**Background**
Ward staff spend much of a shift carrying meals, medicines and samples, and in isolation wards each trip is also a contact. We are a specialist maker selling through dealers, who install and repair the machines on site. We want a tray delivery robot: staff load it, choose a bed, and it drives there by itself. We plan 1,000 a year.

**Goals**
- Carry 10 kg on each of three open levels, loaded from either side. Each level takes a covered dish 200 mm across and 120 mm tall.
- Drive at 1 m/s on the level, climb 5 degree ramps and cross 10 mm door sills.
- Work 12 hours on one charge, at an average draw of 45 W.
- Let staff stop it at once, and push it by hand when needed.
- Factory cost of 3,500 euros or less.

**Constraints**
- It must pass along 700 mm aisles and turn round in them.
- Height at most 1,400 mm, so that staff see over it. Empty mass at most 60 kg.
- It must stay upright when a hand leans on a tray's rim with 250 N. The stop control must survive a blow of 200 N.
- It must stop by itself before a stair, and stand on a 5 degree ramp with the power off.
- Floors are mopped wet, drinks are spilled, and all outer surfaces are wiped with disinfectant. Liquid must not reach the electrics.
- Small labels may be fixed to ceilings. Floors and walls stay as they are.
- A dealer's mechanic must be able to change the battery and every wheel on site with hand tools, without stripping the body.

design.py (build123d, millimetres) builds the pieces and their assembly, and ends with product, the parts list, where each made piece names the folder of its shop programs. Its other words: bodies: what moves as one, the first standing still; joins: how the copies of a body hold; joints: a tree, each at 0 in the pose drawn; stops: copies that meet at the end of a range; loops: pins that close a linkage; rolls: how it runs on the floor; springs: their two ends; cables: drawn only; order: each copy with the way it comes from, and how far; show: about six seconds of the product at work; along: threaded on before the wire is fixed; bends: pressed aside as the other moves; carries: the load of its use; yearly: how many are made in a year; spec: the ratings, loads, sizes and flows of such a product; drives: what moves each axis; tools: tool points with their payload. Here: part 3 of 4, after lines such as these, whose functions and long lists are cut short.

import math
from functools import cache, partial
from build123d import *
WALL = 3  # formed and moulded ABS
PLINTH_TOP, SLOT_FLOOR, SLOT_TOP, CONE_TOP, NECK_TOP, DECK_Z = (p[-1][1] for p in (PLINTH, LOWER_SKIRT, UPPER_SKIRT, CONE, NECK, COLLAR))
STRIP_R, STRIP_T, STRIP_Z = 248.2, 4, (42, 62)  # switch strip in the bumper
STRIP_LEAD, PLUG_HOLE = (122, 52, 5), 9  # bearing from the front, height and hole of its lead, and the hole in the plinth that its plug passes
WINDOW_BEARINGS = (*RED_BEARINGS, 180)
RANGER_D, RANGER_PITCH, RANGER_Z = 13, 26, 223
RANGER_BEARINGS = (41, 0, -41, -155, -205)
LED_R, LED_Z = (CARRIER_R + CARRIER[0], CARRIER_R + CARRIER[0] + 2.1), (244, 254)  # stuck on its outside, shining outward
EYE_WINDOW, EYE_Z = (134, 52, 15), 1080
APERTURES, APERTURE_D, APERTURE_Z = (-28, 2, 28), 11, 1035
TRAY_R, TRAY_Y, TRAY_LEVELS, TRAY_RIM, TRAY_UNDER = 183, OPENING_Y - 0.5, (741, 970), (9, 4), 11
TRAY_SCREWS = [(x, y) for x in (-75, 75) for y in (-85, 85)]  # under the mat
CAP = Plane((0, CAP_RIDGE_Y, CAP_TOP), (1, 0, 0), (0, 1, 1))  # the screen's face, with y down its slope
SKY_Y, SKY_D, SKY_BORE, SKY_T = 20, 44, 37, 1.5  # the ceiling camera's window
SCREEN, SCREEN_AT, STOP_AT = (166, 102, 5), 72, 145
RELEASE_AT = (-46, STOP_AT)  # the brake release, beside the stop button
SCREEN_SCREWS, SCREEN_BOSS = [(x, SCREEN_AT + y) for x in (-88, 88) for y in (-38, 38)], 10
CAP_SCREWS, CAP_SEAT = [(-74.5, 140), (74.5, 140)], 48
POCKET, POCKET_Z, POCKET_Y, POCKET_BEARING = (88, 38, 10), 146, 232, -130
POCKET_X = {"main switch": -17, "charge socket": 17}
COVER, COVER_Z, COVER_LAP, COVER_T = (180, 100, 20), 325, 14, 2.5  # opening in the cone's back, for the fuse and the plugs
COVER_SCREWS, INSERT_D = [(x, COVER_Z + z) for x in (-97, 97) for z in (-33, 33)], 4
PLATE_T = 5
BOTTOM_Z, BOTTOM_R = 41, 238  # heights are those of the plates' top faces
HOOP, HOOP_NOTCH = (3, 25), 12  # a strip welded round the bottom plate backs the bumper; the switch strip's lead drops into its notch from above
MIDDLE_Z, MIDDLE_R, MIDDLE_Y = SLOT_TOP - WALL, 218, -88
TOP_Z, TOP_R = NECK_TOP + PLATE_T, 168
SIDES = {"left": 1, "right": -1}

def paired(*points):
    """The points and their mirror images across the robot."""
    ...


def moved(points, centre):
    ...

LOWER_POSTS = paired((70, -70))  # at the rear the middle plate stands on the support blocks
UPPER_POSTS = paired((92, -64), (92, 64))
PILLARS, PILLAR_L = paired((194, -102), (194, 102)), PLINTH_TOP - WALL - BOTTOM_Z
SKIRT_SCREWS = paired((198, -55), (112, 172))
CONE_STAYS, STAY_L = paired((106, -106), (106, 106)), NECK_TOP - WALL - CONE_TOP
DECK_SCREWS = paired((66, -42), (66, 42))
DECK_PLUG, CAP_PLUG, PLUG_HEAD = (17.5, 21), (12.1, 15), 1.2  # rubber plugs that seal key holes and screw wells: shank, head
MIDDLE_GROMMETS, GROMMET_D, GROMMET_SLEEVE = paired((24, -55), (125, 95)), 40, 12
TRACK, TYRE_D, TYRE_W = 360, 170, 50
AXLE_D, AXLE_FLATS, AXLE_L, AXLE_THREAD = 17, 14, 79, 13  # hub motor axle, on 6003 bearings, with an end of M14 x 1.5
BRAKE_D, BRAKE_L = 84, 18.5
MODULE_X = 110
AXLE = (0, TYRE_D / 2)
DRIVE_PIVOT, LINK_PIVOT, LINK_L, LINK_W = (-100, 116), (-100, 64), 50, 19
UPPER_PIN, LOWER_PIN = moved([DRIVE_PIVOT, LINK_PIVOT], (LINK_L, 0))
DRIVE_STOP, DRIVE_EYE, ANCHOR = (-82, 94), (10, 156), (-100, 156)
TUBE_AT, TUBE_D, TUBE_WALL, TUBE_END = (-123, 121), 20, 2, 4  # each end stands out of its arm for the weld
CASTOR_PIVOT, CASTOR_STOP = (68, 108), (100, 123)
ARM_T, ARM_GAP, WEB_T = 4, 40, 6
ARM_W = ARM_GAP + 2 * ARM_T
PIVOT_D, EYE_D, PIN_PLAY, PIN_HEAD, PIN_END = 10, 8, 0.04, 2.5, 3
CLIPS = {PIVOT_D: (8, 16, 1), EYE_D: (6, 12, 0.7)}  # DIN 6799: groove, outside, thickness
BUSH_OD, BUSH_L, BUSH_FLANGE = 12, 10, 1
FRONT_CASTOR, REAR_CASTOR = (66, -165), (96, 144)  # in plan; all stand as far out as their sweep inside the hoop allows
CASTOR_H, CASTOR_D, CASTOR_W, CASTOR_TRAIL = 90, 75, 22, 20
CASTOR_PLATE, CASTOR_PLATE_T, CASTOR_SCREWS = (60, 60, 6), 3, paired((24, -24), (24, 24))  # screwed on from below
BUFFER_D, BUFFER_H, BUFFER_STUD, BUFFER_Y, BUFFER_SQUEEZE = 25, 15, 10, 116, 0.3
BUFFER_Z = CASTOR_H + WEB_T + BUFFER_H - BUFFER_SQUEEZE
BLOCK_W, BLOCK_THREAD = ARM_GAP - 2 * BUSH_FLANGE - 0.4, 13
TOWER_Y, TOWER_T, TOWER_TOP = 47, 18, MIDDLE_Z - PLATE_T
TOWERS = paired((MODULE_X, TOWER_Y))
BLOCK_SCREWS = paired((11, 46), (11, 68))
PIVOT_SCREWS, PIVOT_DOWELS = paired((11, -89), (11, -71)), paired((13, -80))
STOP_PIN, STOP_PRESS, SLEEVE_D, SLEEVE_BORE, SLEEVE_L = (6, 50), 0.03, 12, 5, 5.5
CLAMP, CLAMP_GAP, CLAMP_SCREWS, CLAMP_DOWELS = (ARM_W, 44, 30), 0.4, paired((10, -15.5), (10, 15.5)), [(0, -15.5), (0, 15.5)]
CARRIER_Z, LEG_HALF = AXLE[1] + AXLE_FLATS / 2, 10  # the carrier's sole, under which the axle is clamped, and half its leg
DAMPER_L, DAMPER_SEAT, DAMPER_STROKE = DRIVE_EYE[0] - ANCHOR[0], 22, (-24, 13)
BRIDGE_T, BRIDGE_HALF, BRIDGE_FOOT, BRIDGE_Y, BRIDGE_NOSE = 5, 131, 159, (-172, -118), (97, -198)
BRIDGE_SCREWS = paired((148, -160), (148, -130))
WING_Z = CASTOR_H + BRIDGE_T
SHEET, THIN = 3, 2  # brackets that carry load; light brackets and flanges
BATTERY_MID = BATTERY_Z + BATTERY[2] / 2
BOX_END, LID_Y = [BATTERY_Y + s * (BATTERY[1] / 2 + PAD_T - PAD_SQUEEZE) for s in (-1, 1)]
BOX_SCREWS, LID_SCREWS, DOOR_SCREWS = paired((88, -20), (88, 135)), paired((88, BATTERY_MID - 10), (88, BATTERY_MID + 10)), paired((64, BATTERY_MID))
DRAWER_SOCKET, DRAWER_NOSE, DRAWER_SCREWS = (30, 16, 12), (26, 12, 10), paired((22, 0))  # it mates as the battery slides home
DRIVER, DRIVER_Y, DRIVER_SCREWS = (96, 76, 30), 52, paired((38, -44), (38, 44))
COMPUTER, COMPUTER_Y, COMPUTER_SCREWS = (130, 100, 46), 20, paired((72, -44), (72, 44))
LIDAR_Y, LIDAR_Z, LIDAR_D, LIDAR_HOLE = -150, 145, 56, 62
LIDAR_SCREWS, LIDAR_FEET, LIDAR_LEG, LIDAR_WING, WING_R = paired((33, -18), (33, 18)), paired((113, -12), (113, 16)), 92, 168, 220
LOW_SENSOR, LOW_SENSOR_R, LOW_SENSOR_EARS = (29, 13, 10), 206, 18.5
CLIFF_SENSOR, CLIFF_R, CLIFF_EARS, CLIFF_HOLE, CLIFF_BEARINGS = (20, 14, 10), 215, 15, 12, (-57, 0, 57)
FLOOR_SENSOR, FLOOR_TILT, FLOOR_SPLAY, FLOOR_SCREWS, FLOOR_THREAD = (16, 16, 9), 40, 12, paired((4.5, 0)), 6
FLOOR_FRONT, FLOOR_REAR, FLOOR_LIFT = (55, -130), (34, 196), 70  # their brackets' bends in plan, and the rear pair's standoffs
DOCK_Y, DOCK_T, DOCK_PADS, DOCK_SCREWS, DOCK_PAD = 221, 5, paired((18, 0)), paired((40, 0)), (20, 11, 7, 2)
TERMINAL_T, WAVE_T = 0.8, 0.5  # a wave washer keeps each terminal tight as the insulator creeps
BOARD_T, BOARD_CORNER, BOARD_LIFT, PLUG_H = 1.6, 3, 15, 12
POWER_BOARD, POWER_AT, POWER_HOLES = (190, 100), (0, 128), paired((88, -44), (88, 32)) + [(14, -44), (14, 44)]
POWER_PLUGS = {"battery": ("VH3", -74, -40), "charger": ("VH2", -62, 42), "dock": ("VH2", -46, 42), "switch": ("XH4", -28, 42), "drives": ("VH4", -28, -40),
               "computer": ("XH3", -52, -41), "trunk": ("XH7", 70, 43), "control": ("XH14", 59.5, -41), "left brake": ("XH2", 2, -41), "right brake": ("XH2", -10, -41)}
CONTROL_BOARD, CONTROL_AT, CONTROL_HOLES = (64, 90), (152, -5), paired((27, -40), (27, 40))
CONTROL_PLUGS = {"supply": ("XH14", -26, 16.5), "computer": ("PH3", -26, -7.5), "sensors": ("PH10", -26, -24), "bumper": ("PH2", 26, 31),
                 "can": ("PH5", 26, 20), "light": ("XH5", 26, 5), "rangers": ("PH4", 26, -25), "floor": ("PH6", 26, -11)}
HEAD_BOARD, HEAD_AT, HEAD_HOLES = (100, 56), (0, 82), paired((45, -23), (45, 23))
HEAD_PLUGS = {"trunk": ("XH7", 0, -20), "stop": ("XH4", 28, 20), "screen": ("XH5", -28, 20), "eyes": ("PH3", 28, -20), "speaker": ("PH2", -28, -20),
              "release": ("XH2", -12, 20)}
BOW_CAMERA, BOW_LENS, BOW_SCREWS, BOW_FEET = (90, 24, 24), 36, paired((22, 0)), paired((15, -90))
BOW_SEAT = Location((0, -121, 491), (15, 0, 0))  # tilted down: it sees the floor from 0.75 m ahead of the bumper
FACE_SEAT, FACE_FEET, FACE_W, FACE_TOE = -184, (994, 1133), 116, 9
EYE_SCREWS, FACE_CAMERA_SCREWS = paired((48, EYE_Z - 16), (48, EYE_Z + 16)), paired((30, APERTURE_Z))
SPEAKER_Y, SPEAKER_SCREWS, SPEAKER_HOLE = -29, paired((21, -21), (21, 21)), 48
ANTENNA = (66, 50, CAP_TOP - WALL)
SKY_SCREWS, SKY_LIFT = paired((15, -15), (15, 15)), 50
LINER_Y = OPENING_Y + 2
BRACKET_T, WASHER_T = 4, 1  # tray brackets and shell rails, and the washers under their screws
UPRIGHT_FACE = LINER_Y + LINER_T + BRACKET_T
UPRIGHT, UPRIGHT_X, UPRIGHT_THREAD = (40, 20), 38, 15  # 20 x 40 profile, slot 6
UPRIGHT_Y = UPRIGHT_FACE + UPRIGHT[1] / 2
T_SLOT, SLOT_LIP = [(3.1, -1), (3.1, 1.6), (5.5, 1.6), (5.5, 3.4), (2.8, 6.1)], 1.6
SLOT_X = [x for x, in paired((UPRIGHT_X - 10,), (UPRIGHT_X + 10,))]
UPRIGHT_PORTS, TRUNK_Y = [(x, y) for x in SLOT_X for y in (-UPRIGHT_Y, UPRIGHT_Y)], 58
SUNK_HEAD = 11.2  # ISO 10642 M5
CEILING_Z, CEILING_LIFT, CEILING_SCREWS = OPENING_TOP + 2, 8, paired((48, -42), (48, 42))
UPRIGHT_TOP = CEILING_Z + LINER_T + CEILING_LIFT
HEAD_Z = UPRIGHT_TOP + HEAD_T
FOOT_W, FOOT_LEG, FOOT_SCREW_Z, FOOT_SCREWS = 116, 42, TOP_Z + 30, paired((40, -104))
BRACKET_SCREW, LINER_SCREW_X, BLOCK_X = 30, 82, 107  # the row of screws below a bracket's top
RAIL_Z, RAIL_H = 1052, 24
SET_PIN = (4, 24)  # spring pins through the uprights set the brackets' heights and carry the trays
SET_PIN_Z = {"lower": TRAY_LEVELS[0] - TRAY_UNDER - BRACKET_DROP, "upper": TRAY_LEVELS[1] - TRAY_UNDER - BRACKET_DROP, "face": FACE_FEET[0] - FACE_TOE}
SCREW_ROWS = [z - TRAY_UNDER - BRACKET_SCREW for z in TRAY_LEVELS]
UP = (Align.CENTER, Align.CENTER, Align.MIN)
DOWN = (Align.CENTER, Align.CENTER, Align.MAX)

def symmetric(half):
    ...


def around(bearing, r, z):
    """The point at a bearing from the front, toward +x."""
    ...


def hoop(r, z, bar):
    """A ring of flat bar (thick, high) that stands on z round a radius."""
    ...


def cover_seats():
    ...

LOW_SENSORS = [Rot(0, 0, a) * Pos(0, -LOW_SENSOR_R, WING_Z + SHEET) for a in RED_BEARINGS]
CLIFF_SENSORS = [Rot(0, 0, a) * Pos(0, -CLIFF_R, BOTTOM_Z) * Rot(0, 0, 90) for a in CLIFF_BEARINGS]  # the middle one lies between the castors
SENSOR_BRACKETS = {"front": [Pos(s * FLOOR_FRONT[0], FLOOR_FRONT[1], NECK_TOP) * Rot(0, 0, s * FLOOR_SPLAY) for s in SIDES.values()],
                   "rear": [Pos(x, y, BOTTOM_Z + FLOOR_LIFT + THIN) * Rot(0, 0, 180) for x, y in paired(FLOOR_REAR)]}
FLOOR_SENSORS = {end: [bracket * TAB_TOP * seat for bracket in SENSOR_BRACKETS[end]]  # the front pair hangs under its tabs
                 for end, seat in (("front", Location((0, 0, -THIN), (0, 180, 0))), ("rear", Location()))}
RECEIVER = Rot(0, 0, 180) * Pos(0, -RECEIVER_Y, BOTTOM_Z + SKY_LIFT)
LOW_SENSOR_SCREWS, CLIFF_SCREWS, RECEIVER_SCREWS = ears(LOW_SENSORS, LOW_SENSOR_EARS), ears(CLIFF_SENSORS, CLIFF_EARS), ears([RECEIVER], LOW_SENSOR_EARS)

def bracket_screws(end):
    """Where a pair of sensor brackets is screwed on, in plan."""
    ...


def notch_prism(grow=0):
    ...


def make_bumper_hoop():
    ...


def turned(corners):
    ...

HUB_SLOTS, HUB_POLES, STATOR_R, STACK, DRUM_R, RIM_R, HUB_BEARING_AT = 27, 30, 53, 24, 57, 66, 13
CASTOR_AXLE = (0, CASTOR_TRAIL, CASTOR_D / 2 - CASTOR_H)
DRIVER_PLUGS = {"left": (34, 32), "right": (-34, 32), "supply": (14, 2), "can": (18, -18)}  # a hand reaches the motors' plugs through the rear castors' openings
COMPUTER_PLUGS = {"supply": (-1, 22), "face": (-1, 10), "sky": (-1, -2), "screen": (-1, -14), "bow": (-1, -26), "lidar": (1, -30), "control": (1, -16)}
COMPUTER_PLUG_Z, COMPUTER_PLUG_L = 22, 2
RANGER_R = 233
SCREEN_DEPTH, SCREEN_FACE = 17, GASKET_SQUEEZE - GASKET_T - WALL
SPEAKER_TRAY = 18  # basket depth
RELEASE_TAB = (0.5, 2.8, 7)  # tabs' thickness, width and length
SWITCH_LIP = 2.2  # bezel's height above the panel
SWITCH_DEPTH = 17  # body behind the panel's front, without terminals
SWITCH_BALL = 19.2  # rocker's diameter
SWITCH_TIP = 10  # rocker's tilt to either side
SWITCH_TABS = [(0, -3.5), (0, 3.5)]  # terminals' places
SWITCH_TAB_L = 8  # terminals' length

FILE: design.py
def make_switch_rocker():
    r, up = SWITCH_BALL / 2, SWITCH_LIP - 0.2
    with BuildPart() as rocker:
        with Locations(Location((0, 0, 0), (SWITCH_TIP, 0, 0))):
            Sphere(r)  # a ball cut to a rocker, so that it tips in its seat without a gap
            with Locations((0, 0, -r / 2)):
                Box(2 * r, 2 * r, r, align=DOWN, mode=Mode.SUBTRACT)
            for side, align in ((1, Align.MIN), (-1, Align.MAX)):
                with Locations(Location((0, 0, up), (side * SWITCH_TIP, 0, 0))):
                    Box(3 * r, 3 * r, 2 * r, align=(Align.CENTER, align, Align.MIN), mode=Mode.SUBTRACT)
            with Locations(Location((0, 0, up), (SWITCH_TIP, 0, 0))):
                with Locations((0, r / 2, 0)):
                    Box(r / 12, r / 3, 0.4, mode=Mode.SUBTRACT)  # I
            with Locations(Location((0, 0, up), (-SWITCH_TIP, 0, 0))):
                with Locations((0, -r / 2, 0)):
                    Torus(r / 6, r / 24, mode=Mode.SUBTRACT)  # O
    return rocker.part


GX_RING = 3  # pins on the circle
GX_PC = 7.6  # pins' circle
GX_PIND = 2  # pin diameter
GX_THREAD = 16  # thread, pitch 1 mm
GX_FRONT = 11.5  # from the panel's back to the front end
GX_FLANGE = 19  # flange diameter
GX_FT = 2.5  # flange thickness
GX_REAR = 16  # diameter behind the flange
GX_BACK = 7.5  # from the panel's back to the insert's end
GX_CUP = 4.5  # length of the solder cups
GX_L = 23.5  # length overall
GX_INSIDE = 13.2  # bore for the plug
GX_NUT = 18  # nut across flats
GX_NUTT = 2  # nut thickness


def make_charge_socket():
    with BuildPart() as shell:
        with BuildSketch(Plane.XY.offset(-GX_BACK)):
            Circle(GX_REAR / 2)
        extrude(amount=GX_BACK)
        with BuildSketch(Plane.XY.offset(-GX_FT)):
            Circle(GX_FLANGE / 2)
        extrude(amount=GX_FT)
        with BuildSketch():
            Circle(GX_THREAD / 2)
        extrude(amount=GX_FRONT)
        chamfer(shell.faces().sort_by(Axis.Z)[-1].edges(), 0.4)
        Cylinder(GX_INSIDE / 2, 3 * GX_L, mode=Mode.SUBTRACT)
        with Locations((0, GX_INSIDE / 2, 0)):  # the slot for the plug's key
            Box(2.2, 1.2, GX_FRONT + 1, align=UP, mode=Mode.SUBTRACT)
    return shell.part


def make_socket_insert():
    with BuildPart() as insert:
        with Locations((0, 0, -GX_BACK)):
            Cylinder(GX_INSIDE / 2 - 0.03, GX_BACK + 1, align=UP)
        with PolarLocations(GX_PC / 2, GX_RING, start_angle=90 + 180 / GX_RING):
            Cylinder(GX_PIND / 2 + 0.03, 3 * GX_L, mode=Mode.SUBTRACT)
    return insert.part

def make_socket_pins():
    with BuildPart() as pins:
        with BuildSketch(Plane.XY.offset(-GX_BACK - GX_CUP)) as ends:
            with PolarLocations(GX_PC / 2, GX_RING, start_angle=90 + 180 / GX_RING):
                Circle(GX_PIND / 2)
        extrude(amount=GX_L - 2)
        chamfer(pins.faces().group_by(Axis.Z)[-1].edges(), 0.2 * GX_PIND)
        with BuildSketch(Plane.XY.offset(-GX_BACK - GX_CUP)):  # hollow ends for the solder
            with PolarLocations(GX_PC / 2, GX_RING, start_angle=90 + 180 / GX_RING):
                Circle(0.32 * GX_PIND)
        extrude(amount=GX_CUP - 0.5, mode=Mode.SUBTRACT)
    return pins.part


def make_socket_nut():
    with BuildPart() as nut:
        with BuildSketch(Plane.XY.offset(2)):
            RegularPolygon(GX_NUT / 2, 6, major_radius=False)
            Circle(GX_THREAD / 2 + 0.04, mode=Mode.SUBTRACT)
        extrude(amount=GX_NUTT)
    return nut.part


SLOT_NUT_THREAD = 5  # thread diameter
SLOT_NUT_L = 11.5  # length along the groove
SLOT_NUT_W = 8  # width under the lips
SLOT_NUT_B = 3.7  # thickness under the lips
SLOT_NUT_EDGE = 2.4  # height of the upright sides, above the bevels
SLOT_NUT_NECK = 4.8  # width of the rib that stands in the opening
SLOT_NUT_RIB = 0.8  # height of that rib
SLOT_NUT_END = 4  # from the thread's axis to the near end
SLOT_NUT_BALL = 2  # diameter of the sprung ball
SLOT_NUT_OUT = 0.8  # the ball stands out, pressed in by the groove's floor


def make_slot_nut():
    low = SLOT_NUT_W / 2 - (SLOT_NUT_B - SLOT_NUT_EDGE)
    with BuildPart() as nut:
        with BuildSketch(Plane.YZ.offset(-SLOT_NUT_END)):
            add(symmetric([(low, -SLOT_NUT_B), (SLOT_NUT_W / 2, -SLOT_NUT_EDGE), (SLOT_NUT_W / 2, 0), (SLOT_NUT_NECK / 2, 0), (SLOT_NUT_NECK / 2, SLOT_NUT_RIB)]))
        extrude(amount=SLOT_NUT_L)
        with Locations((SLOT_NUT_L - SLOT_NUT_END - SLOT_NUT_BALL / 2 - 0.6, 0, SLOT_NUT_BALL / 2 - SLOT_NUT_B - SLOT_NUT_OUT)):
            Sphere(SLOT_NUT_BALL / 2)  # the sprung ball keeps the nut where it is put in an upright groove
        Cylinder(SLOT_NUT_THREAD / 2, 4 * SLOT_NUT_B, mode=Mode.SUBTRACT)
    return nut.part


# ================================================================ standard parts
BUTTON_HEADS = {3: (5.7, 1.65, 2), 4: (7.6, 2.2, 2.5), 5: (9.5, 2.75, 3), 6: (10.5, 3.3, 4), 8: (14, 4.4, 5)}  # ISO 7380: across, high, key


def screw(d, length, head, key):
    with BuildPart() as part:
        add(turned([(0, -length), (0.4 * d, -length), (d / 2, 0.1 * d - length), (d / 2, 0), *head]))
        with BuildSketch(Plane.XY.offset(head[-1][1])):
            RegularPolygon(key / 2, 6, major_radius=False)
        extrude(amount=-0.6 * head[-1][1], mode=Mode.SUBTRACT)
    return part.part


def button_screw(d, length):
    across, high, key = BUTTON_HEADS[d]
    return screw(d, length, [(across / 2, 0), (across / 2, 0.2 * high), (0.4 * across, 0.65 * high), (0.23 * across, high), (0, high)], key)


def make_clamp_screw():
    return screw(6, 40, [(5, 0), (5, 6, 0.5), (0, 6)], 5)


def make_sunk_screw():
    with BuildPart() as part:
        add(turned([(0, -16), (2, -16), (2.5, -15.5), (2.5, 2.5 - SUNK_HEAD / 2), (SUNK_HEAD / 2, 0), (0, 0)]))
        with BuildSketch():
            RegularPolygon(1.5, 6, major_radius=False)
        extrude(amount=-2, mode=Mode.SUBTRACT)
    return part.part


def tapping_screw(d, length):
    with BuildPart() as part:
        add(turned([(0, -length), (0.1 * d, -length), (d / 2, 0.8 * d - length), (d / 2, 0), (0.95 * d, 0), (0.95 * d, 0.48 * d), (0.62 * d, 0.83 * d), (0, 0.83 * d)]))
        with Locations((0, 0, 0.83 * d)), PolarLocations(0, 2, angular_range=180):
            Box(d, 0.2 * d, d, mode=Mode.SUBTRACT)
    return part.part


def nut(d, flats, height, collar):
    with BuildPart() as part:
        with BuildSketch():
            RegularPolygon(flats / 2, 6, major_radius=False)
        extrude(amount=height)
        with Locations((0, 0, height)):
            Cone(0.47 * flats, 0.4 * flats, collar, align=UP)
        Hole(d / 2)
    return part.part


def standoff(d, length):
    with BuildPart() as part:
        with BuildSketch():
            RegularPolygon({3: 5.5, 4: 7}[d] / 2, 6, major_radius=False)
        extrude(amount=length)
        Cylinder(d / 2, 2 * d, align=DOWN)
        with Locations((0, 0, length)):
            Cylinder(d / 2, min(2 * d, length - 1), align=DOWN, mode=Mode.SUBTRACT)
    return part.part


def e_clip(shaft):
    groove, outside, t = CLIPS[shaft]
    with BuildPart() as clip:
        with BuildSketch():
            Circle(outside / 2)
            Circle(groove / 2, mode=Mode.SUBTRACT)
            Rectangle(outside, 0.85 * groove, align=(Align.MIN, Align.CENTER), mode=Mode.SUBTRACT)
        extrude(amount=t)
    return clip.part


def make_wave_washer():
    return turned([(2.15, 0), (4.5, 0), (4.5, WAVE_T), (2.15, WAVE_T)])


def make_plain_washer():
    return turned([(2.65, 0), (5, 0), (5, WASHER_T), (2.65, WASHER_T)])


def make_pivot_bush():
    return turned([(PIVOT_D / 2, BUSH_FLANGE), (9, BUSH_FLANGE), (9, 0), (BUSH_OD / 2, 0), (BUSH_OD / 2, 1.8 - BUSH_L), (BUSH_OD / 2 - 0.4, BUSH_FLANGE - BUSH_L), (PIVOT_D / 2, BUSH_FLANGE - BUSH_L)])


def dowel(d, length):
    with BuildPart() as pin:
        Cylinder(d / 2, length, align=UP)
        chamfer(pin.edges().filter_by(GeomType.CIRCLE), d / 10)
    return pin.part


def make_spring_pin():
    d, length = SET_PIN
    with BuildPart() as pin:
        add(dowel(d, length))
        Hole(0.3 * d)
        Box(0.12 * d, d, length, align=(Align.CENTER, Align.MIN, Align.MIN), mode=Mode.SUBTRACT)
    return pin.part


def make_axle_nut():
    with BuildPart() as part:
        with BuildSketch():
            RegularPolygon(10.5, 6, major_radius=False)
        extrude(amount=7)
        Hole(AXLE_FLATS / 2)
    return part.part


def make_insert():
    return turned([(1.5, 0), (INSERT_D / 2, 0), (INSERT_D / 2, -WALL), (1.5, -WALL)])


def grommet(sleeve=0):
    r = GROMMET_D / 2
    bore, lip = r - 4, r + 2.5
    top = [(bore, sleeve), (bore + 2, sleeve), (bore + 3, 2)] if sleeve else [(bore, 2, 0.8)]
    return turned([*top, (lip, 2, 0.8), (lip, 0), (r, 0), (r, -PLATE_T), (lip, -PLATE_T), (lip, -PLATE_T - 2, 0.8), (bore, -PLATE_T - 2, 0.8)])


def make_lead_grommet():
    wall, lip, reach = 1, 0.5, 2
    with BuildPart() as edging:  # a U section that lines the hoop's notch
        add(hoop(BOTTOM_R - lip, BOTTOM_Z - PLATE_T, (HOOP[0] + 2 * lip, HOOP[1])))
        add(notch_prism(reach), mode=Mode.INTERSECT)
        add(notch_prism(-wall), mode=Mode.SUBTRACT)
        add(make_bumper_hoop(), mode=Mode.SUBTRACT)
    return edging.part


def sealing_plug(shank, head):
    r = shank / 2
    return turned([(0, PLUG_HEAD), (head / 2, PLUG_HEAD, 0.5), (head / 2, 0), (r, 0), (r, -4), (r - 0.8, -6), (r - 2, -6), (r - 2, -1), (0, -1)])


# ================================================================ where the copies stand
ABOVE, BELOW, AHEAD, BEHIND = (0, 0, 1), (0, 0, -1), (0, -1, 0), (0, 1, 0)
LEGS = {"front": Rot(0, 0, 0), "rear": Rot(0, 0, 180)}
PIVOTS = {"drive": DRIVE_PIVOT, "link": LINK_PIVOT, "upper": UPPER_PIN, "lower": LOWER_PIN, "castor": CASTOR_PIVOT}
STOPS = {"drive": DRIVE_STOP, "castor": CASTOR_STOP}
PIVOT_SEATS = {"drive": "Pivot block", "link": "Pivot block", "upper": "Axle carrier", "lower": "Axle carrier", "castor": "Support block"}
HUB_FIXED, HUB_TURNING = ("Hub stator", "Hub winding", "Hub encoder", "Hub brake"), ("Hub rotor", "Hub yoke", "Hub magnets", "Hub bearing", "Brake disc", "Tyre")
UNDERSIDE, BOARDS_Z, HEAD_BOARD_Z = BOTTOM_Z - PLATE_T, MIDDLE_Z + BOARD_LIFT, HEAD_Z + BOARD_LIFT


def at(point, way=ABOVE, x=None):
    return Plane(point, x_dir=x, z_dir=way).location


def on(points, z, way=ABOVE):
    return [at((x, y, z), way) for x, y in points]


def upright(points, y, way=BEHIND):
    return [at((x, y, z), way, ABOVE) for x, z in points]


def each_side(places):
    return {side: places(s) for side, s in SIDES.items()}


def each_pin(pins, places):
    return {f"{side} {name}": places(s, point) for side, s in SIDES.items() for name, point in pins.items()}


def each_leg(**uses):
    return {f"{leg} {use}": [turn * p for p in places] for use, places in uses.items() for leg, turn in LEGS.items()}


def across(s, x, point, way=1):
    """On a suspension module's cross axis through point, x outward from its middle."""
    return at((s * (MODULE_X + x), *point), (s * way, 0, 0), BELOW)


def hub_place(s):
    return at((s * TRACK / 2, *AXLE), (s, 0, 0), BEHIND)


def foot_rows(y):
    return each_leg(foot=upright([(x, FOOT_SCREW_Z) for x in SLOT_X], y))


def slot_rows(y, way=BEHIND):
    return each_leg(lower=upright([(x, SCREW_ROWS[0]) for x in SLOT_X], y, way),
                    upper=upright([(x, SCREW_ROWS[1]) for x in SLOT_X], y, way), rail=upright([(x, RAIL_Z) for x in SLOT_X[1::2]], y, way))


def leg_rows(x, y):
    return each_leg(**{row: upright(paired((x, z)), y) for row, z in zip(("lower", "upper", "rail"), (*SCREW_ROWS, RAIL_Z))})


CASTORS = {f"{side} {leg}": Pos(s * x, y, CASTOR_H) for side, s in SIDES.items() for leg, (x, y) in zip(LEGS, (FRONT_CASTOR, REAR_CASTOR))}
MODULES = each_side(lambda s: [Pos(s * MODULE_X, 0, 0)])
CHEEKS = each_side(lambda s: [Pos(s * (MODULE_X + way * (ARM_GAP + ARM_T) / 2), 0, 0) for way in (1, -1)])  # the outer, then the inner
FACE_NUTS, UPRIGHT_BACK = [(x, z) for x in SLOT_X[1::2] for z in FACE_FEET], UPRIGHT_FACE + UPRIGHT[1]
STOP_PLACE = CAP.location * Location((0, STOP_AT), 90)
RELEASE_PLACE = CAP.location * Pos(RELEASE_AT)
SPEAKER_PLACE = at((0, SPEAKER_Y, UPRIGHT_TOP), BELOW, BEHIND)
POCKET_TURN = Rot(0, 0, POCKET_BEARING)
SWITCH_PLACE = POCKET_TURN * at((POCKET_X["main switch"], -POCKET_Y, POCKET_Z), AHEAD, (-1, 0, 0))
SOCKET_PLACE = POCKET_TURN * at((POCKET_X["charge socket"], THIN - POCKET_Y, POCKET_Z), AHEAD)
HUBS = each_side(lambda s: [hub_place(s)])
BOARDS = {"power": (POWER_PLUGS, POWER_AT, BOARDS_Z, 0), "control": (CONTROL_PLUGS, CONTROL_AT, BOARDS_Z, 90), "head": (HEAD_PLUGS, HEAD_AT, HEAD_BOARD_Z, 0)}
PLUG_PIECES = {kind: {"VH2": "Power plug", "XH4": "Signal plug"}.get(kind, "Plug " + kind) for plugs, *_ in BOARDS.values() for kind, *_ in plugs.values()}


def plug_place(use, name):
    plugs, centre, z, turn = BOARDS[use]
    return Pos(*centre, z + BOARD_T) * Location(plugs[name][1:], turn)


def plug_places(kind):
    return {use: [plug_place(use, name) for name in plugs if plugs[name][0] == kind] for use, (plugs, *_) in BOARDS.items()}


PLACES = {  # piece: {use: places}
    "Red window": {a: [Rot(0, 0, a)] for a in WINDOW_BEARINGS},
    "Light ring": each_leg(half=[Location()]),
    "Leg liner": each_leg(leg=[Location()]),
    "Tray": {"all": [Pos(0, 0, z) for z in TRAY_LEVELS]},
    "Tray mat": {"all": [Pos(0, 0, z) for z in TRAY_LEVELS]},
    "Bond block": each_leg(leg=[at((s * BLOCK_X, -UPRIGHT_FACE, z), AHEAD, (s, 0, 0)) for s in (1, -1) for z in (*SCREW_ROWS, RAIL_Z)]),
    "Lower post": {"all": on(LOWER_POSTS, BOTTOM_Z)},
    "Upper post": {"all": on(UPPER_POSTS, MIDDLE_Z)},
    "Battery pad": {"box": [at((0, BOX_END, BATTERY_MID), BEHIND, (1, 0, 0))], "lid": [at((0, LID_Y, BATTERY_MID), AHEAD, (1, 0, 0))]},
    "Dock contact": {"all": on(moved(DOCK_PADS, (0, DOCK_Y)), UNDERSIDE - DOCK_T)},
    "Ring terminal": {"all": [at((x, DOCK_Y, UNDERSIDE), ABOVE, (-x, 0, 0)) for x, _ in DOCK_PADS]},
    "Support block": MODULES, "Pivot block": MODULES, "Axle carrier": MODULES,
    "Drive arm": CHEEKS, "Drive link": CHEEKS, "Castor cheek": CHEEKS,
    "Cross tube": each_side(lambda s: [Pos(s * MODULE_X, *TUBE_AT)]),
    "Buffer": each_side(lambda s: [Pos(s * MODULE_X, BUFFER_Y, BUFFER_Z)]),
    "Castor arm": each_side(lambda s: [Location((s * MODULE_X, 0, CASTOR_H + WEB_T / 2), (0, 90 - 90 * s, 0))]),
    "Axle clamp": each_side(lambda s: [Pos(s * MODULE_X, *AXLE)]),
    "Clamp screw": each_side(lambda s: on(moved(CLAMP_SCREWS, (s * MODULE_X, 0)), CARRIER_Z - CLAMP_GAP - CLAMP[2], BELOW)),
    "Axle nut": each_side(lambda s: [across(s, -CLAMP[0] / 2, AXLE, -1)]),
    "Dowel": {f"{side} {use}": on(moved(points, (s * MODULE_X, 0)), sole - PLATE_T)
              for side, s in SIDES.items() for use, points, sole in (("drive", PIVOT_DOWELS, BOTTOM_Z), ("upper", CLAMP_DOWELS, CARRIER_Z))},
    "Pivot bush": each_pin(PIVOTS, lambda s, pivot: [across(s, way * BLOCK_W / 2, pivot, way) for way in (1, -1)]),
    "Pivot pin": each_pin(PIVOTS, lambda s, pivot: [across(s, -ARM_W / 2 - 0.2, pivot)]),
    "Pivot clip": each_pin(PIVOTS, lambda s, pivot: [across(s, ARM_W / 2 + 0.25, pivot)]),
    "Damper pin": each_side(lambda s: [across(s, -ARM_W / 2 - 0.2, DRIVE_EYE)]),
    "Anchor pin": each_side(lambda s: [across(s, -BLOCK_W / 2 - 0.2, ANCHOR)]),
    "Damper clip": {f"{side} {end}": [across(s, grip / 2 + 0.25, point)] for side, s in SIDES.items() for end, grip, point in (("drive", ARM_W, DRIVE_EYE), ("anchor", BLOCK_W, ANCHOR))},
    "Stop pin": each_pin(STOPS, lambda s, stop: [across(s, -STOP_PIN[1] / 2, stop)]),
    "Stop sleeve": each_pin(STOPS, lambda s, stop: [across(s, way * BLOCK_W / 2, stop, way) for way in (1, -1)]),
    "Damper body": each_side(lambda s: [at((s * MODULE_X, *DRIVE_EYE), AHEAD, (1, 0, 0))]),
    "Damper spring": each_side(lambda s: [at((s * MODULE_X, DRIVE_EYE[0] - DAMPER_SEAT, DRIVE_EYE[1]), AHEAD)]),
    "Damper rod": each_side(lambda s: [at((s * MODULE_X, *ANCHOR), BEHIND, (1, 0, 0))]),
    "Hub stator": HUBS, "Hub winding": HUBS, "Hub encoder": HUBS, "Hub brake": HUBS, "Hub rotor": HUBS, "Hub yoke": HUBS, "Hub magnets": HUBS, "Brake disc": HUBS, "Tyre": HUBS,
    "Hub bearing": each_side(lambda s: [hub_place(s) * at((0, 0, way * HUB_BEARING_AT), (0, 0, way)) for way in (1, -1)]),
    "Castor plate": {k: [p] for k, p in CASTORS.items()},
    "Castor fork": {k: [p] for k, p in CASTORS.items()},
    "Castor wheel": {k: [p * at(CASTOR_AXLE, (1, 0, 0))] for k, p in CASTORS.items()},
    "Upright": each_leg(leg=on(paired((UPRIGHT_X, -UPRIGHT_Y)), TOP_Z)),
    "Column foot": each_leg(foot=[Location()]),
    "Tray bracket": each_leg(lower=[Pos(0, 0, TRAY_LEVELS[0] - TRAY_UNDER)], upper=[Pos(0, 0, TRAY_LEVELS[1] - TRAY_UNDER)]),
    "Shell rail": each_leg(rail=[Pos(0, 0, RAIL_Z)]),
    "Ranger": {a: [Rot(0, 0, a) * Pos(0, -RANGER_R, RANGER_Z)] for a in RANGER_BEARINGS},
    "Low sensor": {"all": LOW_SENSORS},
    "Cliff sensor": {"all": CLIFF_SENSORS},
    "Floor sensor": FLOOR_SENSORS,
    "Sensor bracket": SENSOR_BRACKETS,
    **{piece: plug_places(kind) for kind, piece in PLUG_PIECES.items()},
    "Grommet": {"all": on(MIDDLE_GROMMETS, MIDDLE_Z)},
    "Sleeve grommet": {"all": on([(0, -TRUNK_Y), (0, TRUNK_Y)], TOP_Z)},
    "Deck plug": {"all": on(DECK_SCREWS + UPPER_POSTS, DECK_Z - PLUG_HEAD)},
    "Cap plug": {"all": [CAP.location * p for p in on(CAP_SCREWS, 0)]},
    "Insert": {"all": [seat.location for seat in cover_seats()]},
    "Spring pin": {**each_leg(**{row: upright(paired((UPRIGHT_X, SET_PIN_Z[row])), BRACKET_T - UPRIGHT_FACE - 0.2, AHEAD) for row in ("lower", "upper")}),
                   "front face": upright(paired((UPRIGHT_X, SET_PIN_Z["face"])), -UPRIGHT_FACE, AHEAD)},
    "Plinth standoff": {"all": on(PILLARS, BOTTOM_Z)},
    "Cone standoff": {"all": on(CONE_STAYS, CONE_TOP)},
    "Cone nut": {"all": on(CONE_STAYS, CONE_TOP - WALL, BELOW)},
    "Ceiling standoff": {"all": on(CEILING_SCREWS, UPRIGHT_TOP, BELOW)},
    "Camera standoff": {"sky": on(moved(SKY_SCREWS, (0, SKY_Y)), HEAD_Z), "receiver": on(RECEIVER_SCREWS, BOTTOM_Z)},
    "Sensor standoff": {"all": on(bracket_screws("rear"), BOTTOM_Z)},
    "Board standoff": {"power": on(moved(POWER_HOLES, POWER_AT), MIDDLE_Z), "control": on(moved(CONTROL_HOLES, CONTROL_AT), MIDDLE_Z), "head": on(moved(HEAD_HOLES, HEAD_AT), HEAD_Z)},
    "Slot nut": {**foot_rows(-UPRIGHT_FACE - SLOT_LIP), **slot_rows(-UPRIGHT_FACE - SLOT_LIP), "face low": upright(FACE_NUTS[::2], SLOT_LIP - UPRIGHT_BACK, AHEAD), "face high": upright(FACE_NUTS[1::2], SLOT_LIP - UPRIGHT_BACK, AHEAD)},
    "Screw M8x20": {"bottom": on(LOWER_POSTS, UNDERSIDE, BELOW), "middle": on(LOWER_POSTS + TOWERS, MIDDLE_Z), "posts": on(UPPER_POSTS, MIDDLE_Z - PLATE_T, BELOW), "top": on(UPPER_POSTS, TOP_Z)},
    "Screw M6x16": {f"{side} {name}": on(moved(points, (s * MODULE_X, 0)), UNDERSIDE, BELOW) for side, s in SIDES.items() for name, points in zip(STOPS, (PIVOT_SCREWS, BLOCK_SCREWS))},
    "Screw M6x8": {which: [place * p for p in on(CASTOR_SCREWS, -CASTOR_PLATE_T, BELOW)] for which, place in CASTORS.items()},
    "Screw M5x10": {"bridge": on(BRIDGE_SCREWS, BOTTOM_Z + BRIDGE_T), **slot_rows(BRACKET_T + WASHER_T - UPRIGHT_FACE)},
    "Sunk screw M5x16": {"all": on(UPRIGHT_PORTS, NECK_TOP, BELOW)},
    "Screw M5x16": {"all": on(UPRIGHT_PORTS, HEAD_Z)},
    "Screw M5x8": {"box": on(BOX_SCREWS, TOWER_TOP - THIN, BELOW), **each_leg(sole=on(FOOT_SCREWS, TOP_Z + SHEET)), **foot_rows(SHEET - UPRIGHT_FACE),
                   "face": upright(FACE_NUTS, -UPRIGHT_BACK - SHEET, AHEAD)},
    "Wave washer": {"all": on(moved(DOCK_PADS, (0, DOCK_Y)), UNDERSIDE + TERMINAL_T)},
    "Plain washer": slot_rows(BRACKET_T - UPRIGHT_FACE),
    "Screw M4x12": {"contacts": on(moved(DOCK_PADS, (0, DOCK_Y)), UNDERSIDE + TERMINAL_T + WAVE_T), "cone": on(CONE_STAYS, TOP_Z)},
    "Screw M4x10": {"dock": on(moved(DOCK_SCREWS, (0, DOCK_Y)), UNDERSIDE - DOCK_T, BELOW), "skirts": on(SKIRT_SCREWS, SLOT_TOP + WALL)},
    "Screw M4x8": {"driver": on(moved(DRIVER_SCREWS, (0, DRIVER_Y)), BOTTOM_Z + THIN), "door": upright(DOOR_SCREWS, LID_Y + SHEET + WALL),
                   "lidar": on(moved(LIDAR_FEET, (0, LIDAR_Y)), WING_Z + SHEET), "plinth": on(PILLARS, PLINTH_TOP),
                   "computer": on(moved(COMPUTER_SCREWS, (0, COMPUTER_Y)), MIDDLE_Z + THIN), "bow": on(BOW_FEET, NECK_TOP - THIN, BELOW), "deck": on(DECK_SCREWS, TOP_Z + WALL),
                   "ceiling": on(CEILING_SCREWS, CEILING_Z, BELOW), "cap": [CAP.location * p for p in on(CAP_SCREWS, WALL - CAP_SEAT)]},
    "Screw M3x10": {"face": upright(EYE_SCREWS + FACE_CAMERA_SCREWS, FACE_SEAT + SHEET)},
    "Screw M3x6": {"lidar": on(moved(LIDAR_SCREWS, (0, LIDAR_Y)), LIDAR_Z + THIN), "low": on(LOW_SENSOR_SCREWS, WING_Z + SHEET + THIN),
                   "cliff": on(CLIFF_SCREWS, BOTTOM_Z + THIN), "receiver": on(RECEIVER_SCREWS, BOTTOM_Z + SKY_LIFT + THIN),
                   **{f"{end} floor {side}": [sensor * p for p in on(FLOOR_SCREWS, -THIN, BELOW)] for end in LEGS for side, sensor in zip(SIDES, FLOOR_SENSORS[end])},
                   "front brackets": on(bracket_screws("front"), NECK_TOP - THIN, BELOW), "rear brackets": on(bracket_screws("rear"), BOTTOM_Z + FLOOR_LIFT + THIN),
                   "drawer": upright(moved(DRAWER_SCREWS, (0, BATTERY_MID)), BOX_END - 2 * THIN, AHEAD), "cover": [seat.offset(COVER_T).location for seat in cover_seats()],
                   "power": on(moved(POWER_HOLES, POWER_AT), BOARDS_Z + BOARD_T), "control": on(moved(CONTROL_HOLES, CONTROL_AT), BOARDS_Z + BOARD_T),
                   "head": on(moved(HEAD_HOLES, HEAD_AT), HEAD_BOARD_Z + BOARD_T), "bow": [BOW_SEAT * p for p in upright(BOW_SCREWS, THIN)],
                   "speaker": on(moved(SPEAKER_SCREWS, (0, SPEAKER_Y)), UPRIGHT_TOP - 0.8, BELOW),
                   "sky": on(moved(SKY_SCREWS, (0, SKY_Y)), HEAD_Z + SKY_LIFT + THIN), "lid": upright(LID_SCREWS, LID_Y + SHEET), **leg_rows(LINER_SCREW_X, -LINER_Y),
                   "lower tray": on(TRAY_SCREWS, TRAY_LEVELS[0] - TRAY_UNDER + WALL), "upper tray": on(TRAY_SCREWS, TRAY_LEVELS[1] - TRAY_UNDER + WALL)},
    "Shell screw": leg_rows(BLOCK_X, BRACKET_T - UPRIGHT_FACE),
    "Screen screw": {"all": [CAP.location * p for p in on(SCREEN_SCREWS, -SCREEN_BOSS - SHEET, BELOW)]},
}


def placed(piece, shape):
    return [place * shape for places in PLACES[piece].values() for place in places]


def named(piece, *uses):
    """The names of a piece's copies, or of those for some of its uses."""
    order = [use for use, places in PLACES[piece].items() for _ in places]
    return [f"{piece}-{n}" for n, use in enumerate(order, 1) if use in uses or not uses]


# ================================================================ harness
def cable(d, *corners, finish="black rubber", start="chassis"):
    """A cable along straight runs, with bends of 3.4 diameters' radius between them. Its first bend moves with the body that it starts on."""
    points = [Vector(c) for c in corners]
    ways = [(b - a).normalized() for a, b in zip(points, points[1:])]
    through = [[start, points[0], ways[0]]]
    for p, a, b, body in zip(points[1:], ways, ways[1:], [start] + ["chassis"] * len(ways)):
        cut = 3.4 * d * math.tan(math.radians(a.get_angle(b)) / 2)
        through += [[body, p - a * cut, a], [body, p + b * cut, b]]
    return {"d": d, "finish": finish, "through": through + [["chassis", points[-1], ways[-1]]]}


def plugged(use, name, rise, along=0):
    """A point along a plug's top, and the corner at height rise above it."""
    x, y, z = (plug_place(use, name) * Pos(along, 0, PLUG_H)).position
    return [(x, y, z), (x, y, rise)]


power, control, head = [partial(plugged, use) for use in BOARDS]


def driver(name, rise):
    x, y = DRIVER_PLUGS[name]
    return drop(x, y + DRIVER_Y, BOTTOM_Z + DRIVER[2] + PLUG_H, rise)


def computer(name, out, rise):
    s, y = COMPUTER_PLUGS[name]
    y, z = y + COMPUTER_Y, MIDDLE_Z + COMPUTER_PLUG_Z
    return [(s * (COMPUTER[0] / 2 + COMPUTER_PLUG_L), y, z), (s * out, y, z), (s * out, y, rise)]


def drop(x, y, z0, z1):
    return [(x, y, z0), (x, y, z1)]


def looped(name, z):
    """From the computer through a slack loop in the cone, where it is unplugged before the upper body is lifted."""
    y = COMPUTER_Y + COMPUTER_PLUGS[name][1]
    return [*computer(name, 85, z), *drop(75, y, z, z + 50), *drop(-45, y, z + 50, z + 90)]


def up_leg(x, s, top):
    """Through the top plate, under the deck, and up between two uprights."""
    return [*drop(x, s * TRUNK_Y, 440, FOOT_SCREW_Z), *drop(x, s * UPRIGHT_Y, FOOT_SCREW_Z, top)]


def ranger_socket(bearing, s):
    return [(PLACES["Ranger"][bearing][0] * Pos(s * x, 8, 0)).position for x in (10, 24)]


def ranger_link(a, b):
    steps = round((a - b) / 20)
    return cable(4, *ranger_socket(a, -1), *[around(a + (b - a) * k / steps, RANGER_R - 6, RANGER_Z) for k in range(1, steps)], *ranger_socket(b, 1)[::-1], finish="grey rubber")


def screen_socket(x):
    return CAP.from_local_coords((x, 32, SCREEN_FACE - SCREEN_DEPTH))


def floor_sensor_tail(sensor):
    """A level run, and the bend from it into a floor sensor's back."""
    knee, back = [(sensor * Pos(0, FLOOR_SENSOR[1] / 2 + out, FLOOR_SENSOR[2] / 2)).position for out in (4, 0)]
    return [knee + Vector((knee - back).X, (knee - back).Y).normalized() * 26, knee, back]


def sensor_leads():
    """Eight thin leads from one plug, down the left front grommet: to the cliff sensors, the low sensors, the rear floor sensors and the dock receiver."""
    def onto(place, height, z):
        x, y, top = (place * Pos(0, 0, height)).position
        return drop(x, y, z, top)
    cliff, low = CLIFF_SENSOR[2], LOW_SENSOR[2]
    left, right = map(floor_sensor_tail, FLOOR_SENSORS["rear"])
    ways = [(30, -66, 147, [(30, -116, 147), *onto(CLIFF_SENSORS[2], cliff, 147)]),
            (27, -68, 152, [(27, -116, 152), (120, -116, 152), *onto(LOW_SENSORS[1], low, 152)]),
            (24, -68, WING_Z + 1.4, onto(CLIFF_SENSORS[1], cliff, WING_Z + 1.4)),  # tied down on the castor bridge
            (21, -68, 152, [(21, -116, 152), (-120, -116, 152), *onto(LOW_SENSORS[0], low, 152)]),
            (18, -66, 147, [(18, -116, 147), *onto(CLIFF_SENSORS[0], cliff, 147)]),
            (24, -60, left[0].Z, left),
            (21, -60, 116, [(0, 150, 116), *onto(RECEIVER, low, 116)]),
            (18, -60, right[0].Z, right)]
    return [cable(2.5, *control("sensors", 256 + 3 * k, 2.5 * (k - 3.5)), *drop(x, y, 256 + 3 * k, z), *way, finish="grey rubber") for k, (x, y, z, way) in enumerate(ways)]


def floor_leads():
    """Up the cone to the front floor sensors, from a plug of their own, since they lift off with the top plate."""
    tails = map(floor_sensor_tail, FLOOR_SENSORS["front"])
    return [cable(2.5, *control("floor", 300 + 3 * s, 3 * s), (120, -105, 380 + 3 * s), (tail[0].X, tail[0].Y, 420), *tail, finish="grey rubber") for s, tail in zip(SIDES.values(), tails)]

def switch_leads():
    tabs = [SWITCH_PLACE * Pos(0, y, -SWITCH_DEPTH - SWITCH_TAB_L) for _, y in SWITCH_TABS]
    ways = [(-122, 106), (-125, 107)]
    return [cable(2.5, *power("switch", 290 + 3 * k, 2.5 * (k - 1.5)), *drop(*way, 290 + 3 * k, tab.position.Z), (tab * Pos(0, 0, -12)).position, tab.position, finish="red rubber")
            for k, (tab, way) in enumerate(zip(tabs, ways))]


def brake_lead(side, rise):
    s = SIDES[side]
    rim = [(hub_place(s) * Rot(0, 0, s * 40) * Pos(r, 0, -TYRE_W / 2 - 12)).position for r in (BRAKE_D / 2, BRAKE_D / 2 + 18)]
    return cable(4, *rim, (s * 143, 78, 140), *drop(s * 134, 92, 170, rise), *power(f"{side} brake", rise)[::-1], start=f"{side} carrier")


def harness():
    red, data, level = dict(finish="red rubber"), dict(finish="grey rubber"), screen_socket(0).Z
    return [
        cable(6, *power("battery", 266), *drop(-14, -57, 266, 185), *drop(-10, -58, 168, BATTERY_MID + DRAWER_SOCKET[1] / 2), **red),
        cable(5, *power("charger", 280), *drop(-119, 97, 280, POCKET_Z), (SOCKET_PLACE * Pos(0, 0, -GX_BACK - GX_CUP)).position, **red),
        *[cable(3, *power("dock", 252, 2 * s), *drop(2 * s - 33, -60, 252, 112), *drop(2 * s - 14, 172, 112, 68), *drop(8 * s, DOCK_Y, 68, UNDERSIDE + 14), finish=f)
          for s, f in ((1, "black rubber"), (-1, "red rubber"))],
        *switch_leads(),
        cable(6, *power("drives", 257), *drop(-23, -63, 257, 106), *driver("supply", 106)[::-1], **red),
        *[cable(6, (s * (TRACK / 2 - TYRE_W / 2 - AXLE_L), *AXLE), (s * 52, *AXLE), *driver(side, 112)[::-1], start=f"{side} carrier") for side, s in SIDES.items()],
        brake_lead("left", 268), brake_lead("right", 286),
        cable(4, *control("can", 282), *drop(-29, -67, 282, 99), *driver("can", 99)[::-1], **data),
        cable(4, *power("computer", 276), *computer("supply", 85, 276)[::-1], **red),
        cable(6, *power("control", 256), (74, 36, 256), *control("supply", 256)[::-1]),
        cable(4, *computer("control", 90, 252), *control("computer", 252)[::-1], **data),
        cable(4, *computer("lidar", 83, 252), *drop(14, -52, 252, 181), (10, -78, 181), (10, -96, 162), (10, LIDAR_Y + LIDAR_D / 2, 162), **data),
        cable(4, *control("bumper", 252), (160, 103, 252), *drop(128, 103, 252, 150), *[around(STRIP_LEAD[0], r, z) for r, z in ((208, 150), (208, STRIP_LEAD[1]), (STRIP_R, STRIP_LEAD[1]))]),
        *sensor_leads(), *floor_leads(),
        cable(4, *control("rangers", 250), around(68, 215, 250), around(56, 226, RANGER_Z), *ranger_socket(RANGER_BEARINGS[0], 1)[::-1], **data),
        *[ranger_link(a, b) for a, b in zip(RANGER_BEARINGS, RANGER_BEARINGS[1:])],
        cable(4, *control("light", sum(LED_Z) / 2), (LED_R[0], 0, sum(LED_Z) / 2)),
        cable(4, *looped("bow", 300), (-BOW_LENS, -80, 440), *[(BOW_SEAT * Pos(-BOW_LENS, y, 0)).position for y in (32, 0)], **data),
        cable(4, *looped("face", 292), *up_leg(0, -1, APERTURE_Z), (0, FACE_SEAT, APERTURE_Z), **data),
        cable(4, *looped("sky", 308), *up_leg(-5.5, -1, 1172), (-40, -80, 1172), (-40, SKY_Y, 1172), *drop(0, SKY_Y, 1172, HEAD_Z + SKY_LIFT), **data),
        # The four leads into the head cap each lie in a loop, so that it can be lifted 150 mm and unplugged.
        cable(4, *looped("screen", 284), *up_leg(5.5, -1, 1172), (102, -80, 1172), (102, 50, 1172), (66, 50, 1172), (66, -40, 1172), (54, -40, level), screen_socket(54), **data),
        cable(4, *head("screen", 1199), (-50, 102, 1199), (-100, 100, 1186), (-100, -10, 1186), (-66, -10, level), screen_socket(-66)),
        cable(4, *head("stop", 1213), (28, 4, 1213), (60, 4, 1213), *[CAP.from_local_coords((x, y, -25)) for x, y in ((40, 4), (38, STOP_AT), (19, STOP_AT))], **red),
        cable(3, *head("release", 1213), (-34, 4, 1213), (-60, 4, 1213), *[(RELEASE_PLACE * Pos(0, y, -30)).position for y in (4 - STOP_AT, -RELEASE_TAB[1] / 2)]),
        cable(5, *power("trunk", 310), *drop(-90, 140, 310, 360), *drop(90, 110, 360, 405), (0, 80, 405), *up_leg(0, 1, 1166), (0, 104, 1207), *head("trunk", 1207)[::-1], **red),
        cable(4, *head("eyes", 1203), (38, 15, 1203), (38, -60, 1178), *drop(0, -UPRIGHT_Y, 1178, EYE_Z), (0, FACE_SEAT, EYE_Z)),
        cable(4, *head("speaker", 1203), (-32, 0, 1203), *drop(-22.5, SPEAKER_Y, 1203, UPRIGHT_TOP + SPEAKER_TRAY + 1.5)),
        cable(1.5, *drop(ANTENNA[0], ANTENNA[1] + 20, ANTENNA[2] - 2, level), screen_socket(ANTENNA[0])),
    ]


# ================================================================ order of assembly
def put(copies, way=None, travel=60):
    return {"put": [copies] if isinstance(copies, str) else copies, **({"from": list(way), "travel": travel} if way else {})}


def group(name, steps, way, travel):
    return [{"group": name, "steps": steps}, put("@" + name, way, travel)]


def screws(size, use, way=ABOVE):
    return put(named("Screw " + size, use), way, 25)


def parts(use, *pieces):
    return [copy for piece in pieces for copy in named(piece, use)]


def sideways(side):
    """From outside, and from the middle."""
    return (SIDES[side], 0, 0), (-SIDES[side], 0, 0)


def from_both_sides(copies, side):
    return [put(copy, way, 15) for copy, way in zip(copies, sideways(side))]


def block_steps(side, *pivots):
    """A block with its bushes, and its dowels or buffer."""
    return [put(named(PIVOT_SEATS[pivots[0]], side)), *[step for name in pivots for step in from_both_sides(named("Pivot bush", f"{side} {name}"), side)],
            put(named("Dowel", f"{side} {pivots[0]}") or named("Buffer", side), BELOW, 80)]


def pin_steps(side, name):
    """A pivot's pin and clip, and its arm's stop."""
    use, (_, inward) = f"{side} {name}", sideways(side)
    stop = [put(named("Stop pin", use), inward), *from_both_sides(named("Stop sleeve", use), side)] if name in STOPS else []
    return [put(named("Pivot pin", use), inward), put(named("Pivot clip", use), ABOVE, 20), *stop]


def castor_module_steps(side):
    return [*group(f"{side} castor module", [
        *block_steps(side, "castor"), *group(f"{side} castor weldment", [put(named("Castor arm", side)), put(named("Castor cheek", side), ABOVE, 20)], BEHIND, 100),
        *pin_steps(side, "castor")], ABOVE, 200), screws("M6x16", f"{side} castor", BELOW)]


def linkage_steps(side):
    """One side's parallelogram and damper, on its welded frame."""
    return [*group(f"{side} pivot block", block_steps(side, "drive", "link"), BELOW, 100), *pin_steps(side, "drive"),
            *group(f"{side} axle carrier", block_steps(side, "upper", "lower"), BEHIND, 100), *pin_steps(side, "upper"),
            *from_both_sides(named("Drive link", side), side), *pin_steps(side, "link"), *pin_steps(side, "lower"),
            put(parts(side, "Damper body", "Damper rod", "Damper spring"), ABOVE), put(parts(side, "Damper pin", "Anchor pin"), sideways(side)[1]),
            put(named("Damper clip", f"{side} drive", f"{side} anchor"), ABOVE, 25)]


def drive_module_steps(side):
    return [{"group": f"{side} drive module", "steps": [put(named("Cross tube", side)), *from_both_sides(named("Drive arm", side), side), *linkage_steps(side)]},
            {"put": [f"@{side} drive module"], "path": [[0, 0, 6], [0, 12, 0], [0, 0, 200]]}, screws("M6x16", f"{side} drive", BELOW)]


def wheel_steps(side):
    """Hub motors and castors go in from below with the shells on, and come out the same way."""
    return [*group(f"{side} hub", [put(parts(side, *HUB_FIXED, *HUB_TURNING)), put(named("Axle clamp", side), BELOW, 100), put(named("Axle nut", side), sideways(side)[1], 20)], BELOW, 150),
            put(named("Clamp screw", side), BELOW, 110),
            *[step for leg in LEGS for step in (put(parts(f"{side} {leg}", "Castor plate", "Castor fork", "Castor wheel"), BELOW, 100), put(named("Screw M6x8", f"{side} {leg}"), BELOW, 100))]]


def floor_sensor_steps(end, way):
    steps = []
    for side, place, bracket, sensor in zip(SIDES, FLOOR_SENSORS[end], named("Sensor bracket", end), named("Floor sensor", end)):
        use, up = f"{end} floor {side}", Plane(place).z_dir
        steps += group(use, [put(bracket), put(sensor, up, 30), screws("M3x6", use, -up)], way, 100)
    return [*steps, screws("M3x6", f"{end} brackets", way)]


def board_steps(use, piece):
    plugs = parts(use, *PLUG_PIECES.values())
    return [put(named("Board standoff", use), ABOVE), *group(f"{use} board", [put(piece), put(plugs, ABOVE, 20)], ABOVE, 320), screws("M3x6", use)]


def onto_cone(copies):
    return [put(copy, seat.z_dir, 25) for copy, seat in zip(copies, cover_seats())]


def closing_steps():
    return [put("Service cover-1", BEHIND), *onto_cone(named("Screw M3x6", "cover")), put("Battery-1", BEHIND, 320),
            *group("battery lid", [put("Battery lid-1"), put("Battery pad-2", AHEAD)], BEHIND, 60), screws("M3x6", "lid", BEHIND),
            put("Battery door-1", BEHIND), screws("M4x8", "door", BEHIND)]


def base_steps():
    outward = Vector(around(POCKET_BEARING, 1, 0))
    return [
        put("Bottom plate-1"), put("Bumper hoop-1", ABOVE), put("Lead grommet-1", ABOVE, 25),
        *group("dock contacts", [put("Dock insulator-1"), put(named("Dock contact"), BELOW), put(named("Ring terminal"), ABOVE), put(named("Wave washer"), ABOVE),
                                 screws("M4x12", "contacts")], BELOW, 30),
        screws("M4x10", "dock", BELOW), put(named("Cliff sensor"), ABOVE), screws("M3x6", "cliff"),
        put(named("Camera standoff", "receiver"), ABOVE), put("Dock receiver-1", ABOVE), screws("M3x6", "receiver"),
        put(named("Sensor standoff"), ABOVE), *floor_sensor_steps("rear", ABOVE),
        put("Castor bridge-1", ABOVE, 120), screws("M5x10", "bridge"), put("Lidar bracket-1", ABOVE, 120), screws("M4x8", "lidar"),
        *drive_module_steps("left"), *drive_module_steps("right"), *castor_module_steps("left"), *castor_module_steps("right"), put("Lidar-1", ABOVE), screws("M3x6", "lidar"),
        put(named("Low sensor"), ABOVE), screws("M3x6", "low"), put("Motor driver-1", ABOVE, 180), screws("M4x8", "driver"),
        put(named("Lower post"), ABOVE, 180), screws("M8x20", "bottom", BELOW), put(named("Plinth standoff"), ABOVE, 180),
        *group("plinth", [put("Plinth-1"), *[put(named("Red window", a), around(a, -1, 0)) for a in WINDOW_BEARINGS],
                          *group("bumper", [put("Bumper-1"), put("Switch strip-1", BELOW)], ABOVE, 100)], ABOVE, 200), screws("M4x8", "plinth"),
        *group("middle plate", [put("Middle plate-1"), put(named("Grommet"), ABOVE, 20), put(named("Upper post"), ABOVE), screws("M8x20", "posts", BELOW),
                                *group("battery box", [put("Battery box-1"), put("Battery socket-1", AHEAD), screws("M3x6", "drawer", AHEAD), put("Battery pad-1", BEHIND, 280)], BELOW, 60),
                                screws("M5x8", "box", BELOW)], ABOVE, 100),
        screws("M8x20", "middle"), put("Computer-1", ABOVE, 320), screws("M4x8", "computer"),
        put("Lower skirt-1", ABOVE, 420),
        *group("service pocket", [put("Service pocket-1"), put(["Switch body-1", "Switch rocker-1"], outward),
                                  put(["Charge socket-1", "Socket insert-1", "Socket pins-1"], -outward), put("Socket nut-1", outward)], outward, 60),
        *group("upper skirt", [put("Upper skirt-1"), *[put(named("Ranger", a), around(a, -1, 0)) for a in RANGER_BEARINGS]], ABOVE, 320), screws("M4x10", "skirts"),
        *wheel_steps("left"), *wheel_steps("right"),
        *board_steps("power", "Power board-1"), *board_steps("control", "Control board-1"),
        *group("light ring", [put("LED carrier-1"), put("LED strip-1", BELOW), put(named("Light ring"), ABOVE)], ABOVE, 300),
        *group("cone", [put("Cone-1"), *onto_cone(named("Insert")), put(named("Cone standoff"), ABOVE), put(named("Cone nut"), BELOW, 220)], ABOVE, 300),
        *group("neck band", [put("Neck band-1"), put("Bow tie-1", BEHIND)], ABOVE, 60),
    ]


def leg_screws(leg, row, inside):
    return [put(named("Plain washer", f"{leg} {row}"), inside, 25), screws("M5x10", f"{leg} {row}", inside)]


def leg_steps(leg):
    inside = BEHIND if leg == "front" else AHEAD
    nuts = {row: put(named("Slot nut", f"{leg} {row}"), ABOVE, 650) for row in ("foot", "lower", "upper", "rail")}
    pins = {row: put(named("Spring pin", f"{leg} {row}"), -Vector(inside), 30) for row in ("lower", "upper")}
    return {
        "foot": [nuts["foot"], {"put": named("Column foot", f"{leg} foot"), "path": [[0, 0, 10], Vector(inside) * 20]}, screws("M5x8", f"{leg} sole"), screws("M5x8", f"{leg} foot", inside)],
        "lower": [pins["lower"], nuts["lower"],
                  *group(f"{leg} liner", [put(named("Tray bracket", f"{leg} lower")), put(named("Leg liner", f"{leg} leg"), inside, 80), screws("M3x6", f"{leg} lower", inside)], ABOVE, 650),
                  *leg_screws(leg, "lower", inside)],
        "upper": [pins["upper"], nuts["upper"], put(named("Tray bracket", f"{leg} upper"), ABOVE, 250), *leg_screws(leg, "upper", inside), screws("M3x6", f"{leg} upper", inside), nuts["rail"]],
        "rail": [put(named("Shell rail", f"{leg} rail"), -Vector(inside)), screws("M3x6", f"{leg} rail", inside)],
        "shell": [put(named("Bond block", f"{leg} leg"), -Vector(inside), 30), put(named("Shell screw", f"{leg} lower", f"{leg} upper", f"{leg} rail"), inside, 25)],
    }


def column_steps():
    front, rear = leg_steps("front"), leg_steps("rear")
    return [
        {"group": "top plate", "steps": [
            put("Top plate-1"), put(named("Sleeve grommet"), ABOVE, 20), put(named("Upright"), ABOVE), put(named("Sunk screw M5x16"), BELOW, 25), *floor_sensor_steps("front", BELOW),
            *group("bow camera", [put("Camera bracket-1"), put("Bow camera-1", -Plane(BOW_SEAT).y_dir), screws("M3x6", "bow", Plane(BOW_SEAT).y_dir)], BELOW, 30), screws("M4x8", "bow", BELOW)]},
        {"put": ["@top plate"], "path": [[0, 10, 0], [0, 0, 80]]},
        screws("M8x20", "top"), screws("M4x12", "cone"), *front["foot"], *rear["foot"], put("Collar-1", ABOVE, 660), screws("M4x8", "deck"), put(named("Deck plug"), ABOVE, 20),
        *front["lower"], *rear["lower"], put("Tray-1", ABOVE, 430), screws("M3x6", "lower tray"),
        *front["upper"], *rear["upper"], put("Tray-2", ABOVE, 200), screws("M3x6", "upper tray"),
        put(named("Spring pin", "front face"), AHEAD, 30), put(named("Slot nut", "face low"), ABOVE, 180), put(named("Slot nut", "face high"), ABOVE),
        *group("face", [put("Face bracket-1"), put(["Eye display-1", "Face camera-1"], AHEAD), screws("M3x10", "face", BEHIND)], AHEAD, 60), screws("M5x8", "face", AHEAD),
        *group("head", [put("Head bridge-1"), put(named("Ceiling standoff"), BELOW), put([f"Speaker {part}-1" for part in ("frame", "magnet", "cone", "terminals")], BELOW), screws("M3x6", "speaker", BELOW),
                        *board_steps("head", "Head board-1"), put(named("Camera standoff", "sky"), ABOVE), put("Ceiling camera-1", ABOVE), screws("M3x6", "sky"),
                        *group("ceiling", [put("Ceiling liner-1"), *front["rail"], *rear["rail"]], BELOW, 60), screws("M4x8", "ceiling", BELOW)], ABOVE, 220),
        put(named("Screw M5x16"), ABOVE, 25), *leg_screws("front", "rail", BEHIND), *leg_screws("rear", "rail", AHEAD), *front["shell"], *rear["shell"],
        *group("front shell", [put("Front shell-1"), put("Eye window-1", BEHIND, 220)], AHEAD, 220), put("Rear shell-1", BEHIND, 220),
        *group("head cap", [put("Head cap-1"), put("Sky window-1", ABOVE), put("Antenna-1", BELOW),
                            put(["Release body-1", "Release button-1"], CAP.z_dir), put("Release nut-1", -CAP.z_dir),
                            put("Screen gasket-1", -CAP.z_dir), put("Touch screen-1", -CAP.z_dir), put(named("Screen screw"), -CAP.z_dir),
                            put(["Stop body-1", "Stop head-1"], CAP.z_dir), put("Stop nut-1", -CAP.z_dir), put("Stop contacts-1", -CAP.z_dir)], CAP.z_dir, 150),
        put(named("Screw M4x8", "cap"), CAP.z_dir), put(named("Cap plug"), CAP.z_dir, 20),
        {"put": ["Deck mat-1", *named("Tray mat")], "path": [[0, 0, 20], [380, 0, 0]]},
    ]


# ================================================================ what moves
LINKS = ("outer link", "inner link")
